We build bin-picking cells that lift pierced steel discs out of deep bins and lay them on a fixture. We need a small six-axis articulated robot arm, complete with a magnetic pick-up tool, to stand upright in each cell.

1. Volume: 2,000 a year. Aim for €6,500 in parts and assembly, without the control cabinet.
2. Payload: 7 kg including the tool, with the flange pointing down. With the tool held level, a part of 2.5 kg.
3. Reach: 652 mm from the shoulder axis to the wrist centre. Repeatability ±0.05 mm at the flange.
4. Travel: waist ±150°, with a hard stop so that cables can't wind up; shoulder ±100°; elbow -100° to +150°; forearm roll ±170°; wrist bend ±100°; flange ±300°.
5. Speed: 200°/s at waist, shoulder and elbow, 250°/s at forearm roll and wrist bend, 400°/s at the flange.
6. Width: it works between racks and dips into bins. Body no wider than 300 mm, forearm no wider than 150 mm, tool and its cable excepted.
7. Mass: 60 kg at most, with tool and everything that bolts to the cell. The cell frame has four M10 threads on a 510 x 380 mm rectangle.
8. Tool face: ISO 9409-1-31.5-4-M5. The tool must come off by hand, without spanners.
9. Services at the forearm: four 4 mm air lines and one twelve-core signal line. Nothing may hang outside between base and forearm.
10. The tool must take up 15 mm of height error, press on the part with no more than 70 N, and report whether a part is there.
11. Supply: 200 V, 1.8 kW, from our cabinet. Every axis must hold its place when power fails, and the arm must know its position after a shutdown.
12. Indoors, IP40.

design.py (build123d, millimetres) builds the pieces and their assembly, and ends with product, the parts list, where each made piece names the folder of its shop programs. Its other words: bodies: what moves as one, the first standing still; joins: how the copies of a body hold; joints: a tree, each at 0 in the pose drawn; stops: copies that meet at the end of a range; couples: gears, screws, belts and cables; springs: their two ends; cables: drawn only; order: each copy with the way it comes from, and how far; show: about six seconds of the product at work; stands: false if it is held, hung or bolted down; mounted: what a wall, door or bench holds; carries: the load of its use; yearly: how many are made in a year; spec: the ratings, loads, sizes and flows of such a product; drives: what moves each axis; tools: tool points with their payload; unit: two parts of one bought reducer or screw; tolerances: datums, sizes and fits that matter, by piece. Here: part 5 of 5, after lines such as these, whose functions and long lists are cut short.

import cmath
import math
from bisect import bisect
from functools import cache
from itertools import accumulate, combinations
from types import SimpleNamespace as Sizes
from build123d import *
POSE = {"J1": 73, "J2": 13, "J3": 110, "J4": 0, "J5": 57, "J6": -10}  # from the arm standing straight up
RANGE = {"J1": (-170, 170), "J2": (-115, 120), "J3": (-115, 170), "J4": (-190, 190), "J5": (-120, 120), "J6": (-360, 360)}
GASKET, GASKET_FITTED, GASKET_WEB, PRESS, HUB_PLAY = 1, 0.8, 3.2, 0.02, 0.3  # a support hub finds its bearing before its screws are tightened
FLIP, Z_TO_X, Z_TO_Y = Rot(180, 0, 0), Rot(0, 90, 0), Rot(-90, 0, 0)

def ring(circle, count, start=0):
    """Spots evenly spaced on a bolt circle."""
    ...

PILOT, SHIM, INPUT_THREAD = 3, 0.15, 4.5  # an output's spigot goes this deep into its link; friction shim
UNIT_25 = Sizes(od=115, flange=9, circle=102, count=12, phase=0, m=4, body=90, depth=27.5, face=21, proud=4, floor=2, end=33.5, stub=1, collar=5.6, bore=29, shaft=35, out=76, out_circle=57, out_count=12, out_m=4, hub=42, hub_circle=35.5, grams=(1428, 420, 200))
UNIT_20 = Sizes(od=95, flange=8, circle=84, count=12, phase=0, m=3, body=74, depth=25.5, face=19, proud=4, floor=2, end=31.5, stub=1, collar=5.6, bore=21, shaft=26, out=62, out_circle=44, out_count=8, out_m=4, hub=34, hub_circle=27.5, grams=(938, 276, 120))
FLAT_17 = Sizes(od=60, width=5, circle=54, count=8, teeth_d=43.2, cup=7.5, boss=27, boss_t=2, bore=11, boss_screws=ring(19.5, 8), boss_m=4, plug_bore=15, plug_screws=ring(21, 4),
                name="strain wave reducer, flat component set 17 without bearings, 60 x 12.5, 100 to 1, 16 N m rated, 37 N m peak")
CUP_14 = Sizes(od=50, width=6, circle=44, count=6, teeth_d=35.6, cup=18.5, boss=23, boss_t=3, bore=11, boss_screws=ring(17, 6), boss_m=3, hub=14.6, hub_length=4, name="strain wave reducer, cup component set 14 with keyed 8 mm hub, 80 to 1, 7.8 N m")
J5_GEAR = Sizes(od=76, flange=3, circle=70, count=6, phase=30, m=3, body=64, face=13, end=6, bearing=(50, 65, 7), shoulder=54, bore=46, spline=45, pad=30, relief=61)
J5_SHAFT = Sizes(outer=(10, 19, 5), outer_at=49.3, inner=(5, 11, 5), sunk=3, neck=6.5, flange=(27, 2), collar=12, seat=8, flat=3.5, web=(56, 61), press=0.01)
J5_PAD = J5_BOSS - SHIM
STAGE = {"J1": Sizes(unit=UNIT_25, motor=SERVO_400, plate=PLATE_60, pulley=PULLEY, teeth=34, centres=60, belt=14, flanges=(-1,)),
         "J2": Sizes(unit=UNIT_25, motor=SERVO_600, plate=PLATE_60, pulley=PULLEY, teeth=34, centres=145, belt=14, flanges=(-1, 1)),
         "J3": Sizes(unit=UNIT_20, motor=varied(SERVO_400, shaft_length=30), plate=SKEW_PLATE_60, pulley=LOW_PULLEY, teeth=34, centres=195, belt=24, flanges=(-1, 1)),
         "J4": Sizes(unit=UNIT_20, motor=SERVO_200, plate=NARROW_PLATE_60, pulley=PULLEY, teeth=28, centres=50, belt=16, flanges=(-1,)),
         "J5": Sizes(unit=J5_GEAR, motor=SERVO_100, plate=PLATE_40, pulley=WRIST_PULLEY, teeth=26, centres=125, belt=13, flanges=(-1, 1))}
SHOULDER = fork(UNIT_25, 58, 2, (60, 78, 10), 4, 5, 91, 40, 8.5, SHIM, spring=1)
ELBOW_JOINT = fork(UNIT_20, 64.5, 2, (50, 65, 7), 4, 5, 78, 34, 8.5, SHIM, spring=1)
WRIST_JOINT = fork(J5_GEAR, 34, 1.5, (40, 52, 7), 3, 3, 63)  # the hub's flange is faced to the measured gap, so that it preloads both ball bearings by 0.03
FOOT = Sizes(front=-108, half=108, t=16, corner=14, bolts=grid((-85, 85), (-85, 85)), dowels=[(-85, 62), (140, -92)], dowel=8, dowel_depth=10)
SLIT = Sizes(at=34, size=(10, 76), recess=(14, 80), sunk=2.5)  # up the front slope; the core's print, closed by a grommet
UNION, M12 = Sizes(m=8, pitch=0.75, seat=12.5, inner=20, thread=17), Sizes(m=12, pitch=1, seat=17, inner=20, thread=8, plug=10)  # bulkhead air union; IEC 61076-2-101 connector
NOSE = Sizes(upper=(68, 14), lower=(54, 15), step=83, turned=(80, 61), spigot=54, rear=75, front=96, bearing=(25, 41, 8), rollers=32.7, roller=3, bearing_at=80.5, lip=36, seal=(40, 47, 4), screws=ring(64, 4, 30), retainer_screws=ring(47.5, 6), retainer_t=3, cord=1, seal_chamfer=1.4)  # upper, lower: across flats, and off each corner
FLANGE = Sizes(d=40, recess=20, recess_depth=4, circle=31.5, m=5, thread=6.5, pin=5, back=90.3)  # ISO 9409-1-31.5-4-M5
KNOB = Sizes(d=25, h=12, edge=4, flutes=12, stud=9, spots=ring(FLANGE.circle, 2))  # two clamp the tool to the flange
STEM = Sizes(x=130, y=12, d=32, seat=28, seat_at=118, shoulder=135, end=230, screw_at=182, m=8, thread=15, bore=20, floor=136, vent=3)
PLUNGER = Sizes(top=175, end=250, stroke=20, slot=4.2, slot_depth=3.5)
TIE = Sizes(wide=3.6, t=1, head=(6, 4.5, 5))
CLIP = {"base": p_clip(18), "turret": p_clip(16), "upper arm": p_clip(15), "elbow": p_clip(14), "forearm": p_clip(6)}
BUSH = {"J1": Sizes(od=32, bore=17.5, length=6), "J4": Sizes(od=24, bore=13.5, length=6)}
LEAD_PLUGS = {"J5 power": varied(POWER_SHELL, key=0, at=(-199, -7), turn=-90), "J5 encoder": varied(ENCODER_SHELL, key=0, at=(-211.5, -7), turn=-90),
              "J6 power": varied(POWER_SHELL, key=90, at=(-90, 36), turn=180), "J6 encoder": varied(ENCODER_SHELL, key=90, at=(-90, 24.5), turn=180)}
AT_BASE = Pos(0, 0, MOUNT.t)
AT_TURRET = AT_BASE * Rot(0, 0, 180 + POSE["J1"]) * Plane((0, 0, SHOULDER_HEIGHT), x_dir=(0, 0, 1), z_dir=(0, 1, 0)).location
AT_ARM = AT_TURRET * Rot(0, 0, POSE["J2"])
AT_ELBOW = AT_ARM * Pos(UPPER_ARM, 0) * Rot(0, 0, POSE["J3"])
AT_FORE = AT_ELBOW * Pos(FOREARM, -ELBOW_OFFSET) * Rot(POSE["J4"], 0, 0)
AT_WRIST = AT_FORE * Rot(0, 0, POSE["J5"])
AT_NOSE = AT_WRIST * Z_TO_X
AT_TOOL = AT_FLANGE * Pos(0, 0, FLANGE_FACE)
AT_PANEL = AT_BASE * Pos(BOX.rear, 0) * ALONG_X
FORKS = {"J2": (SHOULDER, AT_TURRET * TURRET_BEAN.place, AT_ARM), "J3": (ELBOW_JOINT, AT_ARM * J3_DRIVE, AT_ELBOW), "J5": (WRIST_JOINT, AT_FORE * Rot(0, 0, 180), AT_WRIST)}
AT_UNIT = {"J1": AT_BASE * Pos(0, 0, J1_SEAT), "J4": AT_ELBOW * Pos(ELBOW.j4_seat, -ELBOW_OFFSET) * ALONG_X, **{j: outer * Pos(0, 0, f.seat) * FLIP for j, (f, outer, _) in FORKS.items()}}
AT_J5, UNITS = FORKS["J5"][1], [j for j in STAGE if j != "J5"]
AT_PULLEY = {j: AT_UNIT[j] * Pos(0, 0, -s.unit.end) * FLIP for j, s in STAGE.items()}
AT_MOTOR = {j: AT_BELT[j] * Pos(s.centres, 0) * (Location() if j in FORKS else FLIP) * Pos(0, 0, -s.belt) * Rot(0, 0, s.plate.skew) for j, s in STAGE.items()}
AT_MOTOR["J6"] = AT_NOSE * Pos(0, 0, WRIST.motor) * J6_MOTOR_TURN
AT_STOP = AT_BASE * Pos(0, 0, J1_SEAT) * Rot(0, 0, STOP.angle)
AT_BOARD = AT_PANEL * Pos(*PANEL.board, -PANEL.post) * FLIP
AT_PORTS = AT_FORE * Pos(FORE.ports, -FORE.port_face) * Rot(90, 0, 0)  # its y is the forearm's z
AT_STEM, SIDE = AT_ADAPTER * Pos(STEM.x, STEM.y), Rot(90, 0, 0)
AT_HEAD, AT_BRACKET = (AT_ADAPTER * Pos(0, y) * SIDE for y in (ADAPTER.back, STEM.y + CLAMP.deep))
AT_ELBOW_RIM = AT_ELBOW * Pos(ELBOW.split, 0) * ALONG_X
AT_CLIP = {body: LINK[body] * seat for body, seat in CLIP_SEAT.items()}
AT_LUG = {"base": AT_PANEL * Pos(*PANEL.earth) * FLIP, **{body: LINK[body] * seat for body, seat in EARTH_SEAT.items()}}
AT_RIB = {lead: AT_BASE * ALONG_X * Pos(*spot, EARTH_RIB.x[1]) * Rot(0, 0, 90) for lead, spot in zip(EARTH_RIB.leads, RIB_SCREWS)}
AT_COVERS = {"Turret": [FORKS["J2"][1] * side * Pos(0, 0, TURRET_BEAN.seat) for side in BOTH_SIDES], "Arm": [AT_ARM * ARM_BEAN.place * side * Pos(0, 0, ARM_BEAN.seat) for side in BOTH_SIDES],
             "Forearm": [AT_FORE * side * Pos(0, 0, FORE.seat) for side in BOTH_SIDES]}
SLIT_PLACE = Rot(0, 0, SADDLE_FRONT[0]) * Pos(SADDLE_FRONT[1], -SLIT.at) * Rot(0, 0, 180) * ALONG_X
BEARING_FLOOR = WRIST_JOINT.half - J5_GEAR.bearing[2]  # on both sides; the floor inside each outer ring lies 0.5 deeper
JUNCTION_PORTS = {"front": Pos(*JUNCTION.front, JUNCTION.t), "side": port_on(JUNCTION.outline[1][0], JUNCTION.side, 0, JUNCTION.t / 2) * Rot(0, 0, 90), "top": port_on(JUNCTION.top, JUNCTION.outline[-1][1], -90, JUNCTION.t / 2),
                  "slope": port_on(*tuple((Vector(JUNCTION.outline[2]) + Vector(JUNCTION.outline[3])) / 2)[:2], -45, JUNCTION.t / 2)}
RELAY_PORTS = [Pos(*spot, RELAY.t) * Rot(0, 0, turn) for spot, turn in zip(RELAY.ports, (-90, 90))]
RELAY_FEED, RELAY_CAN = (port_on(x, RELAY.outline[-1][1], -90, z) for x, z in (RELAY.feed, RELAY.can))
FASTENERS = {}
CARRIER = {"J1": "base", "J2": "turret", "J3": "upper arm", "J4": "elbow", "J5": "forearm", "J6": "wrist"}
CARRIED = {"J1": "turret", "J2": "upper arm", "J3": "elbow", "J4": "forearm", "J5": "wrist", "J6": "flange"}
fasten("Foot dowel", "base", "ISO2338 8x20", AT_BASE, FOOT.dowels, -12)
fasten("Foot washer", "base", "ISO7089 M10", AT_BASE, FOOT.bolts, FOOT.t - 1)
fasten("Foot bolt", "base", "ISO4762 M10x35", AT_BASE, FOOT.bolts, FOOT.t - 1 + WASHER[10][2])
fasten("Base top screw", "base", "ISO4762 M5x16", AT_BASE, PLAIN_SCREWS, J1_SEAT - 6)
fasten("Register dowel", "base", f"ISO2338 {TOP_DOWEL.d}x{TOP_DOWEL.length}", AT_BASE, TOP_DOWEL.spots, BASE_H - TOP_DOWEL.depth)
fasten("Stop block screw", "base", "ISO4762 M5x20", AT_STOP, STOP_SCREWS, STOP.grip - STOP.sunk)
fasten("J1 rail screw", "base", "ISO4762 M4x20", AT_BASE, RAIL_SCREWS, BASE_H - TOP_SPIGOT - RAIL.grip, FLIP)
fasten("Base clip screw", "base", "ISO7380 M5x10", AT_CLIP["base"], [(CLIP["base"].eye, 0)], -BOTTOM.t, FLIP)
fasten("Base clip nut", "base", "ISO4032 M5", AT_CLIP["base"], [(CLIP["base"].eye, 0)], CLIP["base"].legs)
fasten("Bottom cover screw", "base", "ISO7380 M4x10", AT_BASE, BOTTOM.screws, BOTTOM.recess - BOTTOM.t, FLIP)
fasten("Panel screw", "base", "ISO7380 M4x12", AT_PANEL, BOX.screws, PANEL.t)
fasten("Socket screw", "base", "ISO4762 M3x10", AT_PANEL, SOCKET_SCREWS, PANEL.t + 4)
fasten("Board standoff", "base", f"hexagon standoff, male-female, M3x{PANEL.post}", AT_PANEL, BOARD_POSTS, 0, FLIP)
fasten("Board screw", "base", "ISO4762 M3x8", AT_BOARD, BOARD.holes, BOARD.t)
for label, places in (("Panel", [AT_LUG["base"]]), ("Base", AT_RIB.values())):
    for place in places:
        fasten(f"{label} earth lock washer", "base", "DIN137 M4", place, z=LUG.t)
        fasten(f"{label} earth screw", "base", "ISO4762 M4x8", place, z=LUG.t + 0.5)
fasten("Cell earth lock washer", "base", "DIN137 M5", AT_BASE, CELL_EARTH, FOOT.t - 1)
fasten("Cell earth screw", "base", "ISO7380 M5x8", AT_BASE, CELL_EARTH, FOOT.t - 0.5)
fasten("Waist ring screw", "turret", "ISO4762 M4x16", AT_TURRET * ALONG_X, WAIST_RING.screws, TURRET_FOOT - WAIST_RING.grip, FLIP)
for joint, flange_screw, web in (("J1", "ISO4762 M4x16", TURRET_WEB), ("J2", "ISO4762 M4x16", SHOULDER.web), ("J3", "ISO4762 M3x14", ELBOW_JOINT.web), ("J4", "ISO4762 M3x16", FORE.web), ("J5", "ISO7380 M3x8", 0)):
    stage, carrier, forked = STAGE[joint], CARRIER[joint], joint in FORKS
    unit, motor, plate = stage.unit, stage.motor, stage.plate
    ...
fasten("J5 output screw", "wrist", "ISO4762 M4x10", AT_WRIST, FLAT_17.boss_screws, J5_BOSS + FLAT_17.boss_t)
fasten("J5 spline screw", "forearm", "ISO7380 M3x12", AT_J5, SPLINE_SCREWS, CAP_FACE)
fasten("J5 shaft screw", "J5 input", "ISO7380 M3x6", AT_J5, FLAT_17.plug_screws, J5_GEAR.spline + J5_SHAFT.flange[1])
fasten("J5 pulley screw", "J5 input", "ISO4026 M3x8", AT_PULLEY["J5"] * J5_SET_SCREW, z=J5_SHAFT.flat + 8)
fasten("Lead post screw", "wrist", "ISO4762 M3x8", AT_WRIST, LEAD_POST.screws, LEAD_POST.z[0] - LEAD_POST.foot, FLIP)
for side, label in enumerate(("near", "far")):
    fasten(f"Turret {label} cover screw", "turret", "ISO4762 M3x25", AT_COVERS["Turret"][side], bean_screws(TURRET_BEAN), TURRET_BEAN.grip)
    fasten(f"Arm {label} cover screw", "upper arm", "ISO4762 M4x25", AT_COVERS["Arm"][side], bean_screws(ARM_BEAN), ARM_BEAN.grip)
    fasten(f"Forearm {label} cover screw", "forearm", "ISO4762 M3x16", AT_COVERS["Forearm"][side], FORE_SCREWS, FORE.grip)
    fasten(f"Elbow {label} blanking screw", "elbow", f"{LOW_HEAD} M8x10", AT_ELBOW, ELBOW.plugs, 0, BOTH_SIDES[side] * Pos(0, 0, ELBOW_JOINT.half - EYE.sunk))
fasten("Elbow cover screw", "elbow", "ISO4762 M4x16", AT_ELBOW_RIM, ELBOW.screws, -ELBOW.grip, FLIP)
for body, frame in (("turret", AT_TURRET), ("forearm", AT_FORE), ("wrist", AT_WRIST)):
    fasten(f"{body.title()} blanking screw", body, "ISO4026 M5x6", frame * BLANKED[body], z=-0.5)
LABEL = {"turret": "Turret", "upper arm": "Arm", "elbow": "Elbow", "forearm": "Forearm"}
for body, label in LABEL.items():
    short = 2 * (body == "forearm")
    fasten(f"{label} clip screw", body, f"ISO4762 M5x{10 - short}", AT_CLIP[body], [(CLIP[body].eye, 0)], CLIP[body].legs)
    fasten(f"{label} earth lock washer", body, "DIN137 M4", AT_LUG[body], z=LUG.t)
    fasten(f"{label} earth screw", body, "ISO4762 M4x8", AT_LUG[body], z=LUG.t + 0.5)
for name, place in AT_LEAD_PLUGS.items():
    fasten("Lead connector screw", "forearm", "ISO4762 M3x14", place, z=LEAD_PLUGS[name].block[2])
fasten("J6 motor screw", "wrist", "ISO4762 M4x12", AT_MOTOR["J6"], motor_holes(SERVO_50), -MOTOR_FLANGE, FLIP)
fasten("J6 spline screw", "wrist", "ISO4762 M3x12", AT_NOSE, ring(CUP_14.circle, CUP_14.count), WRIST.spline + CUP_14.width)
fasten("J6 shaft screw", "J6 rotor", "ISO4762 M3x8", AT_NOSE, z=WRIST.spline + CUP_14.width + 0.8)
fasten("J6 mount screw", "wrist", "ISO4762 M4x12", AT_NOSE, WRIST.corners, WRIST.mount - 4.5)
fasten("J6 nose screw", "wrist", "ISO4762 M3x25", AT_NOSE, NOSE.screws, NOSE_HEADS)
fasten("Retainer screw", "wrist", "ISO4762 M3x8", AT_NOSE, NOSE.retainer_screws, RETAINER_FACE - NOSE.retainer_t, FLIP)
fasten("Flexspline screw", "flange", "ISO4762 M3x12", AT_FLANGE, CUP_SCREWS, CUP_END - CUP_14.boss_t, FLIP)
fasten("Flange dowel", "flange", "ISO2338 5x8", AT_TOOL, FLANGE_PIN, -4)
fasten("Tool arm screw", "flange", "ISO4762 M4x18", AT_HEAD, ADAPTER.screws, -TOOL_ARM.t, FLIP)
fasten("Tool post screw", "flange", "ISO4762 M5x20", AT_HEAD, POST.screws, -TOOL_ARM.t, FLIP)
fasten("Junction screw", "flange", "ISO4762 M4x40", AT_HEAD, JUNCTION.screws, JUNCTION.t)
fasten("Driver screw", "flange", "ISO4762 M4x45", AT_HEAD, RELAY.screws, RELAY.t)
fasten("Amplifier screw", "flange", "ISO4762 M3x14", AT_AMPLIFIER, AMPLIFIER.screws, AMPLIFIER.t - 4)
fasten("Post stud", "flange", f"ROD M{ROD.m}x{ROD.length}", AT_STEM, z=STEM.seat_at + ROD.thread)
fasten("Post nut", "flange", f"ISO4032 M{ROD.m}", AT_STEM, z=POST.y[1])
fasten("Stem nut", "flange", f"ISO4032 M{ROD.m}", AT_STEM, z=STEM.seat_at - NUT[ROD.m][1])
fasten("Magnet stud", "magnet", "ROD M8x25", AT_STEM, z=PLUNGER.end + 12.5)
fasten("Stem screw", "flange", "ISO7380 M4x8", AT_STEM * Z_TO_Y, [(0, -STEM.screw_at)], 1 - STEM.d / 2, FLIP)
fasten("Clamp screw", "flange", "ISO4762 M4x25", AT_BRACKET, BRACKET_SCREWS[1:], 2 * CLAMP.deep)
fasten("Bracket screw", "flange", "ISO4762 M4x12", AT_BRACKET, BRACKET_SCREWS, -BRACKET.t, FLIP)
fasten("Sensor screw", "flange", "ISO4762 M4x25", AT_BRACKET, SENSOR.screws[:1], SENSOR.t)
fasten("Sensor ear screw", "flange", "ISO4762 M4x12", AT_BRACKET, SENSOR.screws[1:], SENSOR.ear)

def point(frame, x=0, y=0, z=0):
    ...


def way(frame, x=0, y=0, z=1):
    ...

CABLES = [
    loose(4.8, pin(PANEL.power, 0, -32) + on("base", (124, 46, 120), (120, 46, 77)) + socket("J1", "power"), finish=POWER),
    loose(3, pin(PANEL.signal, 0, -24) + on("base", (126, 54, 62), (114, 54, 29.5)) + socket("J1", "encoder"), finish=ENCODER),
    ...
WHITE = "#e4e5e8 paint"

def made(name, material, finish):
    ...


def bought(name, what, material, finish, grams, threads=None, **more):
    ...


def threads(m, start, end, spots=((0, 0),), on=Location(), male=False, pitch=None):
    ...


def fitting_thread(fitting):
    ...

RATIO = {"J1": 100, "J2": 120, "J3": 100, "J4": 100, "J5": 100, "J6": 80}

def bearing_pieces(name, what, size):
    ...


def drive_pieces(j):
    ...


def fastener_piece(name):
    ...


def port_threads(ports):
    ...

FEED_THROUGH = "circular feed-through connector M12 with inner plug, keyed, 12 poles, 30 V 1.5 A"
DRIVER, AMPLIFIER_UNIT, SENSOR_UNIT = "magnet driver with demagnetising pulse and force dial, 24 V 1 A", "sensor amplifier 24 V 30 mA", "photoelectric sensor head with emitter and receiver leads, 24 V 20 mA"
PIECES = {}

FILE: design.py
for entry in [
    *[made(name, "aluminium A356", WHITE) for name in ("Base", "Turret", "Upper arm", "Elbow housing", "Forearm", "Wrist body")],
    *[made(name, "ABS", "#e4e5e8 plastic") for name in ("Turret cover", "Arm belt cover", "Arm cable cover", "Elbow cover", "Forearm cover")],
    *[made(name, "silicone", "#dcdde0 rubber") for name in ("Turret gasket", "Arm gasket", "Elbow gasket", "Forearm gasket")],
    *[made(name, "aluminium 6061-T6", WHITE) for name in ("Base top", "J6 mount")],
    made("Stop block", "steel C45", WHITE), made("Stem plunger", "stainless steel 303", "stainless steel"), made("Stem spring", "spring steel", "steel"),
    *[made(name, "aluminium 6061-T6", "aluminium") for name in ("Size 25 pulley", "J3 pulley", "J4 pulley", "J5 pulley", "J1 cable sleeve", "J4 cable sleeve", "J1 motor rail", "Stem", "Stem clamp")], made("Sensor bracket", "aluminium 6061-T6", "#7d858c anodised aluminium"),
    *[made(name, "aluminium 7075-T6", "aluminium") for name in ("J2 support hub", "J3 support hub", "J5 support hub", "J5 gear cap", "Bearing retainer")],
    made("J5 gear housing", "steel C45", "blackened steel"), made("J5 input shaft", "stainless steel 303", "stainless steel"), made("Lead post", "PA12", "white plastic"),
    *[made(name, "aluminium 6061-T6", "#1f2022 anodised aluminium") for name in ("J6 nose", "Tool adapter", "Tool arm", "Tool post")],
    *[made(name, "mild steel S235", "blackened steel") for name in ("Large motor plate", "J3 motor plate", "J4 motor plate", "J5 motor plate")],
    made("Tool flange", "stainless steel 303", "stainless steel"), made("Clamp disc", "stainless steel 304", "stainless steel"),
    made("Waist ring", "aluminium 6061-T6", "#55534f anodised aluminium"), made("Mounting plate", "aluminium 6061-T6", "#7a7232 anodised aluminium"), made("Stop pad", "rubber NBR", "black rubber"),
    made("Bottom cover", "steel DC01", "zinc steel"), made("Connector panel", "aluminium 6061-T6", WHITE), made("Battery board", "FR4", "green"),
    *[drive_pieces(j) for j in POSE], *[fastener_piece(name) for name in FASTENERS],
    bought("J5 circular spline", FLAT_17.name, "cast iron", "grey steel", 48), bought("J5 flexspline", FLAT_17.name, "alloy steel", "bright steel", 14),
    bought("J5 wave generator", FLAT_17.name, "bearing steel", "bright steel", 38, threads(3, 0, FLAT_17.width, FLAT_17.plug_screws)),
    bearing_pieces("J5 gear bearing", "thin section bearing {} x {} x {}, radial, sealed", J5_GEAR.bearing), bearing_pieces("J6 bearing", "crossed roller bearing {} x {} x {}, split outer ring, 3.83 kN", NOSE.bearing),
    bearing_pieces("J5 cap bearing", "ball bearing 6800, {} x {} x {}, sealed", J5_SHAFT.outer), bearing_pieces("J5 pilot bearing", "ball bearing 685, {} x {} x {}, shielded", J5_SHAFT.inner),
    bought("J6 circular spline", CUP_14.name, "cast iron", "grey steel", 45), bought("J6 flexspline", CUP_14.name, "alloy steel", "bright steel", 18), bought("J6 wave generator", CUP_14.name, "bearing steel", "bright steel", 27),
    bought("J6 shaft washer", "large washer 3.2 x 12 x 0.8", "steel", "zinc steel", 0.65), bought("J6 lip seal", "shaft seal 40 x 47 x 4", "rubber NBR", "black rubber", 4),
    {"J6 O-ring": {"bought": f"ORING {NOSE.spigot}x{NOSE.cord}"}},
    *[bought(name, f"P-clip {CLIP[body].d} mm, band 12 wide, rubber-lined steel, M5", "zinc steel and rubber", "black rubber", grams)
      for name, body, grams in (("Base clip", "base", 9), ("Turret clip", "turret", 8.5), ("Arm clip", "upper arm", 8), ("Elbow clip", "elbow", 7.5), ("Forearm clip", "forearm", 5))],
    *[bought(f"{j} cable bush", f"slit cable bush {bush.od} x {bush.bore} x {bush.length}", "rubber NBR", "black rubber", 3) for j, bush in BUSH.items()],
    *[bought(f"{name} connector", f"slim connector pair, plug {c.plug} across, key {'AB'[bool(c.key)]}, {c.rating}", "PBT", "black plastic", 3) for name, c in LEAD_PLUGS.items()],
    bought("Lead tie", f"cable tie {TIE.wide} x 140, nylon, 180 N", "nylon", "black plastic", 0.4, flexible=True),
    *[bought(f"{j} friction shim", f"friction shim, diamond-coated steel foil {SHIM} mm, for the boss of cup {size}", "steel", "grey steel", 0.4) for j, size in (("J5", 17), ("J6", 14))],
    *[bought(f"{j} friction shim", f"friction shim, diamond-coated steel foil {SHIM} mm, for unit {size}", "steel", "grey steel", 3) for j, size in (("J2", 25), ("J3", 20))],
    bought("Saddle plug", f"oblong blind grommet for a {SLIT.size[1]} x {SLIT.size[0]} slot, 3 wall", "TPE", "black rubber", 6), bought("Earth terminal", "ring terminal M4, 1.5 to 2.5 mm2, bare", "copper", "tin", 0.8),
    *[bought(f"{name} {part}", what, "aluminium and plastic", "#2c2d30 paint", grams) for name, what in (("Power", "heavy-duty feed-through connector, keyed, 25 poles + PE, 250 V 10 A, hood with cable gland"), ("Encoder", "circular feed-through connector, keyed, 37 poles, 50 V 3 A, with cable clamp"), ("User", "circular feed-through connector, keyed, 12 poles, 50 V 3 A, with cable clamp")) for part, grams in (("socket", 60), ("plug", 170), ("harness plug", 15))],
    *[bought(name, "bulkhead push-in union, 4 mm tube at both ends, body M8 x 0.75, 10 bar", "brass", finish, 6, fitting_thread(UNION)) for name, finish in (("Air inlet", "brass"), ("Air outlet", "#33302c nickel"))],
    *[bought(name, f"circular connector M12, {form}, keyed, 12 poles, 30 V 1.5 A", "brass", finish, 16, fitting_thread(M12))
      for name, form, finish in (("Junction connector", "straight", "nickel"), ("Amplifier connector", "angled", "nickel"), ("Driver connector", "angled", "nickel"), ("Feed plug", "straight, with boot", "black plastic"))],
    bought("Forearm connector", FEED_THROUGH, "brass", "#a89f80 nickel", 16, fitting_thread(M12)), bought("User line plug", FEED_THROUGH, "PBT", "black plastic", 1.2),
    bought("Clamp knob", f"fluted knob screw {KNOB.d}, M{FLANGE.m} x {KNOB.stud}", "PA6 and steel", "black plastic", 7, threads(FLANGE.m, 0, -KNOB.stud, male=True)),
    bought("Junction box", "sensor junction box, 4 ports, 24 V 2 A", "PBT", "#45462c plastic", 45, port_threads(JUNCTION_PORTS.values())), bought("Port cap", "screw cap for an M12 port", "brass", "nickel", 12, fitting_thread(M12)),
    bought("Magnet driver", DRIVER, "aluminium and plastic", "#2c2d30 paint", 100, port_threads([*RELAY_PORTS, RELAY_FEED])),
    bought("Driver dial", DRIVER, "aluminium", "#8b8e90 anodised aluminium", 12),
    bought("Sensor amplifier", AMPLIFIER_UNIT, "ABS", "#c9cc3c plastic", 16), bought("Terminal strip", AMPLIFIER_UNIT, "PA6", "black plastic", 4),
    bought("Terminal screw", AMPLIFIER_UNIT, "brass", "nickel", 0.5), bought("Amplifier gland", AMPLIFIER_UNIT, "brass", "nickel", 5),
    bought("Part sensor", SENSOR_UNIT, "plastic", "black plastic", 30), bought("Sensor gland", SENSOR_UNIT, "brass", "nickel", 3),
    bought("Holding magnet", "flat holding electromagnet 86, 24 V 8 W, 400 N", "steel and copper", "zinc steel", 560, threads(STEM.m, 0, STEM.thread)),
]:
    PIECES |= entry

STAGE_PULLEY = {"J1": "Size 25 pulley-1", "J2": "Size 25 pulley-2", "J3": "J3 pulley-1", "J4": "J4 pulley-1", "J5": "J5 pulley-1"}
STAGE_PLATE = {"J1": "Large motor plate-1", "J2": "Large motor plate-2", "J3": "J3 motor plate-1", "J4": "J4 motor plate-1", "J5": "J5 motor plate-1"}
TERMINAL = {body: f"Earth terminal-{k + 1}" for k, body in enumerate(AT_LUG)}
RIB_TERMINALS = ", ".join(f"Earth terminal-{len(AT_LUG) + k + 1}" for k in range(len(AT_RIB)))
CONNECTORS = [f"{name} connector" for name in LEAD_PLUGS]
COUNT = {"Stop pad": 2, "Air inlet": 4, "Air outlet": 4, "Turret gasket": 2, "Turret cover": 2, "Arm gasket": 2, "Forearm gasket": 2, "Forearm cover": 2, "Clamp knob": 2, "Driver connector": 2,
         "Port cap": 2, "Sensor gland": 2, "Terminal screw": 3, "J1 motor rail": 2, "J6 friction shim": 2, **{name: len(places) for name, (_, _, places) in FASTENERS.items()}}


def each(*names):
    """The copies of these pieces; a copy's own name stands for itself."""
    return [copy for name in names for copy in ([name] if name not in PIECES else [f"{name}-{k + 1}" for k in range(COUNT.get(name, 1))])]


DRIVER_PARTS, AMPLIFIER_PARTS, SENSOR_PARTS = ([name for name, piece in PIECES.items() if piece.get("bought") == unit] for unit in (DRIVER, AMPLIFIER_UNIT, SENSOR_UNIT))
BODIES = {"base": [], "turret": each("Turret", "Waist ring", "J1 cable sleeve", "J1 cable bush", "Saddle plug", "Turret clip", TERMINAL["turret"], "Turret gasket", "Turret cover"),
          "upper arm": each("Upper arm", "J2 friction shim", "Arm clip", TERMINAL["upper arm"], "Arm gasket", "Arm belt cover", "Arm cable cover"),
          "elbow": each("Elbow housing", "J3 friction shim", "Elbow clip", TERMINAL["elbow"], "Elbow gasket", "Elbow cover"),
          "forearm": each("Forearm", "J4 cable sleeve", "J4 cable bush", "Forearm clip", TERMINAL["forearm"], *CONNECTORS, "Forearm gasket", "Forearm cover", "Air outlet", "Forearm connector", "User line plug",
                          "J5 gear housing", "J5 gear cap", "J5 circular spline", "J5 gear bearing inner ring", "J5 cap bearing outer ring"),
          "wrist": each("Wrist body", "J6 mount", "J6 motor stator", "J6 motor brake", "J6 motor encoder", "J6 circular spline", "J6 nose", "Bearing retainer", "J6 bearing outer ring", "J6 lip seal", "J6 O-ring",
                        "J5 flexspline", "J5 friction shim", "J5 gear bearing outer ring", "J5 pilot bearing outer ring", "Lead post", "Lead tie"),
          "flange": each("Tool flange", "J6 flexspline", "Clamp disc", "J6 friction shim", "J6 bearing inner ring", "Tool adapter", "Clamp knob", "Tool arm", "Tool post", "Stem", "Stem spring", "Stem clamp", "Sensor bracket",
                         "Junction box", "Junction connector", "Amplifier connector", "Port cap", "Driver connector", "Feed plug", *DRIVER_PARTS, *AMPLIFIER_PARTS, *SENSOR_PARTS),
          "magnet": each("Stem plunger", "Holding magnet"),
          "J5 input": each("J5 input shaft", "J5 wave generator", "J5 pulley", "J5 cap bearing inner ring", "J5 pilot bearing inner ring"),
          "J6 rotor": each("J6 motor rotor", "J6 wave generator", "J6 shaft washer")}
for j in STAGE:
    BODIES[CARRIER[j]] += each(f"{j} motor stator", f"{j} motor brake", f"{j} motor encoder", f"{j} belt", STAGE_PLATE[j])
    BODIES[f"{j} rotor"] = each(f"{j} motor rotor", f"{j} motor pulley")
for j in UNITS:
    BODIES[CARRIER[j]] += each(f"{j} reducer housing")
    BODIES[CARRIED[j]] += each(f"{j} reducer output")
    BODIES[f"{j} input"] = each(f"{j} reducer input", STAGE_PULLEY[j])
for j, (f, _, _) in FORKS.items():
    BODIES[CARRIER[j]] += each(f"{j} support hub", f"{j} bearing inner ring")
    BODIES[CARRIED[j]] += each(f"{j} bearing outer ring", *[f"{j} wave washer"] * f.spring)
for name, (body, _, _) in FASTENERS.items():
    BODIES[body] += each(name)

AXES = {"J1": AT_UNIT["J1"], "J2": AT_ARM, "J3": AT_ELBOW, "J4": AT_FORE * Z_TO_X, "J5": AT_WRIST, "J6": AT_NOSE}
# N m rated, N m peak, degrees a second: the lesser of the reducer's rating and motor x ratio x 0.65. The amplifiers limit the current to these peaks.
# J4's sealed unit takes up to 0.3 N m to turn, which leaves 34 N m of its motor's 0.64; the wrist's 16 N m then take 72 % of that motor.
# Stretched out with 7 kg, J2 holds 105 to 125 N m and J3 45 to 62. Their motors give 149 and 82 for good (x 0.65), and their reducers allow a mean of 140 and 64.
RATING = {"J1": (67, 157, 262), "J2": (87, 217, 240), "J3": (52, 107, 300), "J4": (34, 62, 300), "J5": (16, 37, 300), "J6": (7.8, 23, 480)}


def hinge(name, on, moves, frame, axis, **more):
    return {"name": name, "type": "hinge", "on": on, "moves": moves, "at": point(frame), "axis": way(axis), **more}


def coaxial(f):
    """A link's bearing seat lies in line with the pilot for its reducer."""
    pilot = [0, f.unit.out / 2, f.half - PILOT / 2]
    return {"general": "ISO 2768-mK", "datums": [[0, f.unit.out / 2 - 1.5, f.face - f.shim], pilot],
            "features": [{"at": pilot, "size": "H7"}, {"at": [0, f.bearing[1] / 2, f.bearing[2] / 2 - f.half], "size": "H7", "position": 0.05}]}


def wrist_bores():
    """The far bearing's seat and the gear's pilot bearing lie in line with the near bearing's seat."""
    near, z = [0, (J5_GEAR.bearing[1] - PRESS) / 2, BEARING_FLOOR + 3], J5_PAD - J5_SHAFT.sunk / 2
    return {"general": "ISO 2768-mK", "datums": [[0, J5_GEAR.pad / 2 - 1, J5_PAD], near],
            "features": [{"at": near, "size": "JS7"}, {"at": [0, WRIST_JOINT.bearing[1] / 2, -near[2]], "size": "H6", "position": 0.02}, {"at": [0, (J5_SHAFT.inner[1] - J5_SHAFT.press) / 2, z], "size": "JS6", "position": 0.02}]}


def put(names, frame=None, travel=0, x=0, y=0, z=1):
    return {"put": each(*names.split(", ")), **({"from": way(frame, x, y, z), "travel": travel} if frame else {})}


def led(name, frame, *moves):
    """Comes in round a corner; the moves lead from its place outward."""
    return {"put": each(name), "path": [point(Location((0, 0, 0), frame.orientation), *move) for move in moves]}


def screwed(*names, travel=45):
    return [put(name, FASTENERS[name][2][0], travel) for name in names]


def group(name, *parts):
    return {"group": name, "steps": list(parts)}


def motor_unit(j):
    """Motor, plate and pulley are built aside. Under a side cover the endless belt is looped over both pulleys last; at J1 and J4 it goes in before the motor."""
    at = AT_MOTOR[j]
    drive = [put(f"@{j} drive", at, 220), {"put": each(f"{j} belt"), "in_place": "wound"}] if j in FORKS else [put(f"{j} belt", at, 200, z=-1), put(f"@{j} drive", at, 220, z=-1)]
    return [group(f"{j} drive", put(STAGE_PLATE[j]), put(motor_parts(j), at, 40, z=-1), *screwed(f"{j} motor screw", travel=160), put(f"{j} motor pulley", at, 40), *screwed(f"{j} set screw")),
            put(STAGE_PULLEY[j], AT_PULLEY[j], 200), *screwed(f"{j} pulley screw", travel=200), *drive, *screwed(f"{j} plate screw", travel=200)]


def motor_parts(j):
    return ", ".join(f"{j} motor {part}" for part in ("stator", "rotor", "brake", "encoder"))


def wired(body):
    """The harness is clipped and the link earthed."""
    return [put(f"{LABEL[body]} clip", AT_CLIP[body], 40), put(TERMINAL[body], AT_LUG[body], 40), *screwed(*[f"{LABEL[body]} {name}" for name in ("clip screw", "earth lock washer", "earth screw")])]


def rings(bearing):
    return f"{bearing} inner ring, {bearing} outer ring"


def reducer_unit(j):
    return [put(f"{j} reducer housing, {j} reducer output, {j} reducer input", AT_UNIT[j], 90, z=-1 if j in FORKS else 1), *screwed(f"{j} flange screw", travel=70)]


def supported(j):
    inner = FORKS[j][2]
    return [group(f"{j} support", put(f"{j} support hub"), put(rings(f"{j} bearing"), inner, 20)), put(f"@{j} support", inner, 80, z=-1), *screwed(f"{j} hub screw", travel=60)]


def forked_joint(j, link):
    """The link goes in between the cheeks, the reducer from the near side, its screws and then the bearing from the far side."""
    outer, inner = FORKS[j][1:]
    return [put(link, AT_TURRET if j == "J2" else outer, 260, x=1 if j == "J2" else -1, z=0), put(f"{j} friction shim", outer, 90), *reducer_unit(j),
            *screwed(f"{j} output screw", travel=200), put(f"{j} wave washer", inner, 80, z=-1), *supported(j)]


def wrist_joint():
    """The wrist body is hung between gear housing and hub; the gear is then built into the housing from the near side."""
    return [group("wrist", put("Wrist body"), put(rings("J5 gear bearing"), AT_J5, 20), put(rings("J5 pilot bearing"), AT_J5, 20)), put("@wrist", AT_J5, 260, x=-1, z=0),
            put("J5 gear housing", AT_J5, 40), *screwed("J5 flange screw"), *supported("J5"), put("J5 friction shim", AT_J5, 40), put("J5 flexspline", AT_J5, 40), *screwed("J5 output screw"), put("J5 circular spline", AT_J5, 30),
            group("J5 shaft", put("J5 input shaft"), put("J5 wave generator", AT_J5, 30, z=-1), *screwed("J5 shaft screw"), put(rings("J5 cap bearing"), AT_J5, 20)),
            put("@J5 shaft", AT_J5, 40), put("J5 gear cap", AT_J5, 30), *screwed("J5 spline screw")]


def closed(link, side, cover):
    at = AT_COVERS[link][side]
    return [put(f"{link} gasket-{side + 1}", at, 50), put(cover, at, 50), *screwed(f"{link} {('near', 'far')[side]} cover screw")]


ORDER = [
    put("Mounting plate"), *screwed("Foot dowel"),
    group("panel", put("Connector panel"), put("Power socket, Encoder socket, User socket, Air inlet", AT_PANEL, 40), *screwed("Socket screw", "Board standoff"), put("Battery board", AT_BOARD, 20), *screwed("Board screw"),
          put(TERMINAL["base"], AT_LUG["base"], 30), *screwed("Panel earth lock washer", "Panel earth screw"), put("Power harness plug, Encoder harness plug, User harness plug", AT_PANEL, 30, z=-1)),
    group("bottom", put("Bottom cover"), put("Base clip", AT_BASE, 30), *screwed("Base clip screw", "Base clip nut")),
    group("stop", put("Stop block"), put("Stop pad-1", AT_STOP, 10, y=1, z=0), put("Stop pad-2", AT_STOP, 10, y=-1, z=0)),
    group("turret", put("Turret"), put("Waist ring", AT_BASE, 30, z=-1), *screwed("Waist ring screw", "Turret blanking screw")),
    group("base", put("Base"), *screwed("Register dowel"), put("Base top", AT_BASE, 30), *screwed("Base top screw"), *reducer_unit("J1"), put("@stop", AT_BASE, 30), *screwed("Stop block screw", "Cell earth lock washer", "Cell earth screw"),
          put("J1 motor rail", AT_BASE, 200, z=-1), *screwed("J1 rail screw", travel=200), *motor_unit("J1"), put("@turret", AT_BASE, 50),
          # The J1 output screws go in through the empty motor barrel, and are driven from there with an angle head; J4's likewise through the forearm's side.
          *[led(copy, AT_TURRET, (30, 0, 0), (50, 35 - y, -z), (0, 0, 160)) for copy, (y, z) in zip(each("J1 output screw"), ring(UNIT_25.out_circle, UNIT_25.out_count))], led("J1 cable sleeve", AT_TURRET, (100, 0, 0), (22, 35, 0), (0, 0, 160)),
          # The harness is threaded up the J1 sleeve while bottom and rear are open, and is then fed on through each joint as that is built.
          led("J1 cable bush", AT_TURRET, (30, 0, 0), (50, 35, 0), (0, 0, 160)), put(RIB_TERMINALS, AT_PANEL, 60), *screwed("Base earth lock washer", "Base earth screw", travel=60),
          put("@bottom", AT_BASE, 50, z=-1), *screwed("Bottom cover screw"), put("@panel", AT_PANEL, 40), *screwed("Panel screw")),
    put("@base", AT_BASE, 40), *[led(f"Foot {name}-{k + 1}", AT_BASE, (0, 0, 45), (0, 2 * y, 0)) for name in ("washer", "bolt") for k, (_, y) in enumerate(FOOT.bolts)], put("Saddle plug", AT_TURRET * SLIT_PLACE, 40),
    *forked_joint("J2", "Upper arm"), *motor_unit("J2"),
    *forked_joint("J3", "Elbow housing"), *screwed("Elbow near blanking screw", "Elbow far blanking screw"), *motor_unit("J3"),
    *reducer_unit("J4"), *motor_unit("J4"),
    put("Forearm", AT_FORE, 30, x=1, z=0), *[led(copy, AT_FORE, (40, 0, 0), (0, -y, 0), (0, 0, -100)) for copy, (y, _) in zip(each("J4 output screw"), ring(UNIT_20.out_circle, UNIT_20.out_count))],
    led("J4 cable sleeve", AT_FORE, (98, 0, 0), (0, 0, -100)), led("J4 cable bush", AT_FORE, (40, 0, 0), (0, 0, -100)),
    put("Air outlet, Forearm connector", AT_PORTS, 20), led("User line plug", AT_FORE, (0, 32, 0), (14, 0, 0), (0, 0, -60)),
    *wrist_joint(), *screwed("Forearm blanking screw", "Wrist blanking screw"), *motor_unit("J5"),
    group("J6 drive", put("J6 mount"), put(motor_parts("J6"), AT_NOSE, 30, z=-1), *screwed("J6 motor screw", travel=70), put("J6 circular spline, J6 wave generator", AT_NOSE, 40), *screwed("J6 spline screw"),
          put("J6 shaft washer", AT_NOSE, 30), *screwed("J6 shaft screw")),
    group("J6 output", put("J6 nose"), put(rings("J6 bearing"), AT_NOSE, 40, z=-1), put("Bearing retainer", AT_NOSE, 30, z=-1), *screwed("Retainer screw"), put("J6 lip seal", AT_NOSE, 15), put("Tool flange", AT_NOSE, 40),
          put("J6 friction shim-2", AT_NOSE, 30, z=-1), put("Clamp disc", AT_NOSE, 30, z=-1), put("J6 friction shim-1", AT_NOSE, 30, z=-1), put("J6 flexspline", AT_NOSE, 40, z=-1), *screwed("Flexspline screw")),
    put("@J6 drive", AT_NOSE, 110), *screwed("J6 mount screw"), put("J6 O-ring", AT_NOSE, 20), put("@J6 output", AT_NOSE, 40), *screwed("J6 nose screw"),
    put("Lead post", AT_J5, 40, z=-1), *screwed("Lead post screw"), {"put": each("Lead tie"), "in_place": "tied"}, *[step for body in LABEL for step in wired(body)],
    put(", ".join(CONNECTORS), AT_J5, 30, z=-1), *screwed("Lead connector screw"),
    *closed("Turret", 0, "Turret cover-1"), *closed("Turret", 1, "Turret cover-2"), *closed("Arm", 0, "Arm belt cover"), *closed("Arm", 1, "Arm cable cover"), *closed("Forearm", 0, "Forearm cover-1"), *closed("Forearm", 1, "Forearm cover-2"),
    put("Elbow gasket", AT_ELBOW_RIM, 20, z=-1), put("Elbow cover", AT_ELBOW_RIM, 40, z=-1), *screwed("Elbow cover screw"),
    group("stem", put("Stem"), put("Stem spring", AT_TOOL, 120), put("Stem plunger", AT_TOOL, 80), *screwed("Stem screw", "Magnet stud"), put("Holding magnet", AT_TOOL, 30),
          put("Stem clamp", AT_TOOL, 20, z=-1), *screwed("Clamp screw"), put("Post stud", AT_TOOL, 30, z=-1), put("Stem nut", AT_TOOL, 90, z=-1), put("Post nut", AT_TOOL, 50, z=-1), put("Tool post", AT_TOOL, 30, z=-1), put(", ".join(AMPLIFIER_PARTS), AT_HEAD, 20), *screwed("Amplifier screw"),
          put("Sensor bracket", AT_HEAD, 20, z=-1), *screwed("Bracket screw"), put(", ".join(SENSOR_PARTS), AT_HEAD, 30), *screwed("Sensor screw", "Sensor ear screw")),
    group("junction", put("Junction box"), *[put(name, AT_HEAD * port, 20) for name, port in zip(("Junction connector", "Amplifier connector", "Port cap-1", "Port cap-2"), JUNCTION_PORTS.values())]),
    group("driver", put(", ".join(DRIVER_PARTS)), put("Driver connector", AT_HEAD, 20), put("Feed plug", AT_HEAD * RELAY_FEED, 20)),
    group("tool", put("Tool adapter"), put("Flange dowel", AT_TOOL, 20, z=-1), put("Tool arm", AT_HEAD, 20, z=-1), *screwed("Tool arm screw"), put("@driver", AT_HEAD, 50), *screwed("Driver screw", travel=60),
          put("@junction", AT_HEAD, 50), *screwed("Junction screw", travel=60), put("@stem", AT_TOOL, 100), *screwed("Tool post screw")),
    put("@tool", AT_TOOL, 60), put("Clamp knob", AT_TOOL, 20), put("Power plug, Encoder plug, User plug", AT_PANEL, 30),
]

product = {
    "name": "Small six-axis articulated robot arm",
    "yearly": 2000,
    "pieces": PIECES,
    "bodies": BODIES,
    # The sleeves are bonded with retaining compound, the pads with contact adhesive. Paint is masked on seats, threads and under the earth terminals.
    "joins": [*[[f"Stop pad-{k}", "Stop block-1", "glue"] for k in (1, 2)], *[[f"Foot dowel-{k}", "Mounting plate-1", "press"] for k in (1, 2)], ["Flange dowel-1", "Tool adapter-1", "press"], ["Stem clamp-1", "Stem-1", "clamp"],
              *[[dowel, "Base-1", "press"] for dowel in each("Register dowel")], *[[f"J5 {name} bearing outer ring-1", "Wrist body-1", "press"] for name in ("gear", "pilot")],
              ["J5 cap bearing inner ring-1", "J5 input shaft-1", "press"], ["Lead tie-1", "Lead post-1", "tie"], ["Driver dial-1", "Magnet driver-1", "press"],
              ["J1 cable sleeve-1", "Turret-1", "glue"], ["J4 cable sleeve-1", "Forearm-1", "glue"], ["Saddle plug-1", "Turret-1", "snap"], ["J6 lip seal-1", "J6 nose-1", "press"],
              *[[f"{j} bearing inner ring-1", f"{j} support hub-1", "press"] for j in FORKS], *[[f"{j} cable bush-1", f"{j} cable sleeve-1", "press"] for j in BUSH]],
    "joints": [*[hinge(j, CARRIER[j], CARRIED[j], AXES[j], AXES[j], range=[limit - POSE[j] for limit in RANGE[j]]) for j in POSE],
               *[hinge(f"{j} input", CARRIER[j], f"{j} input", AT_PULLEY[j], AXES[j]) for j in STAGE], *[hinge(f"{j} rotor", CARRIER[j], f"{j} rotor", AT_MOTOR[j], AXES[j]) for j in POSE],
               {"name": "float", "type": "slide", "on": "flange", "moves": "magnet", "at": point(AT_STEM, z=STEM.end), "axis": way(AT_STEM, z=-1), "range": [0, PLUNGER.stroke]}],
    "stops": [{"joint": "float", "at": 0, "between": ["Stem plunger-1", "Stem screw-1"]}, {"joint": "float", "at": PLUNGER.stroke, "between": ["Holding magnet-1", "Stem-1"]}],
    "springs": [{"copy": "Stem spring-1", "from": ["flange", point(AT_STEM, z=STEM.floor)], "to": ["magnet", point(AT_STEM, z=PLUNGER.top)]}],
    "couples": [*[{"follows": f"{j} input", "drive": j, "ratio": -RATIO[j], "between": [f"{j} reducer input-1", f"{j} reducer output-1"], "unit": True} for j in UNITS],
                {"follows": "J5 input", "drive": "J5", "ratio": -RATIO["J5"], "between": ["J5 wave generator-1", "J5 flexspline-1"], "unit": True},
                *[{"follows": f"{j} rotor", "drive": f"{j} input", "between": [f"{j} motor pulley-1", STAGE_PULLEY[j]], "belt": f"{j} belt-1"} for j in STAGE],
                {"follows": "J6 rotor", "drive": "J6", "ratio": -RATIO["J6"], "between": ["J6 wave generator-1", "J6 flexspline-1"], "unit": True}],
    "drives": [{"joint": j, "by": [f"{j} motor stator-1", f"{j} motor rotor-1"], "rated": rated, "peak": peak, "speed": speed, "brake": True} for j, (rated, peak, speed) in RATING.items()],
    "tools": [{"on": "Tool flange-1", "at": point(AT_TOOL), "payload_kg": 7}],  # the arm's rating, at its flange
    "carries": [{"on": ["Holding magnet-1"], "newtons": 49}],  # 5 kg on the magnet makes 7 with the tool
    "tolerances": {**{f"{j} support hub": {"general": "ISO 2768-mK", "features": [{"at": [(f.bearing[0] + PRESS) / 2, 0, f.floor - f.half + f.bearing[2] / 2], "size": "js6", "ra": 0.8}]} for j, (f, _, _) in FORKS.items()},
                   **{link: coaxial(f) for link, f in (("Upper arm", SHOULDER), ("Elbow housing", ELBOW_JOINT))}, "Wrist body": wrist_bores()},
    "cables": CABLES,
    "order": ORDER,
    "show": [{"move": {"J2": 16, "J3": -2, "J5": -14, "float": 12}, "seconds": 0.8}, {"move": {"J2": -18, "J3": -12, "J5": 30, "float": 0}, "seconds": 0.9}, {"move": {"J1": -175, "J6": 120}, "seconds": 1.5},
             {"move": {"J2": 22, "J3": -50, "J4": 90, "J5": -10}, "seconds": 1.3}, {"move": {"J1": 0, "J2": 0, "J3": 0, "J4": 0, "J5": 0, "J6": 0}, "seconds": 1.7}],
    "stands": False,
    "mounted": ["Mounting plate-1"],
    "spec": {"grams": 50000, "volts": 200, "watts": 1800, "ip": 40},
}
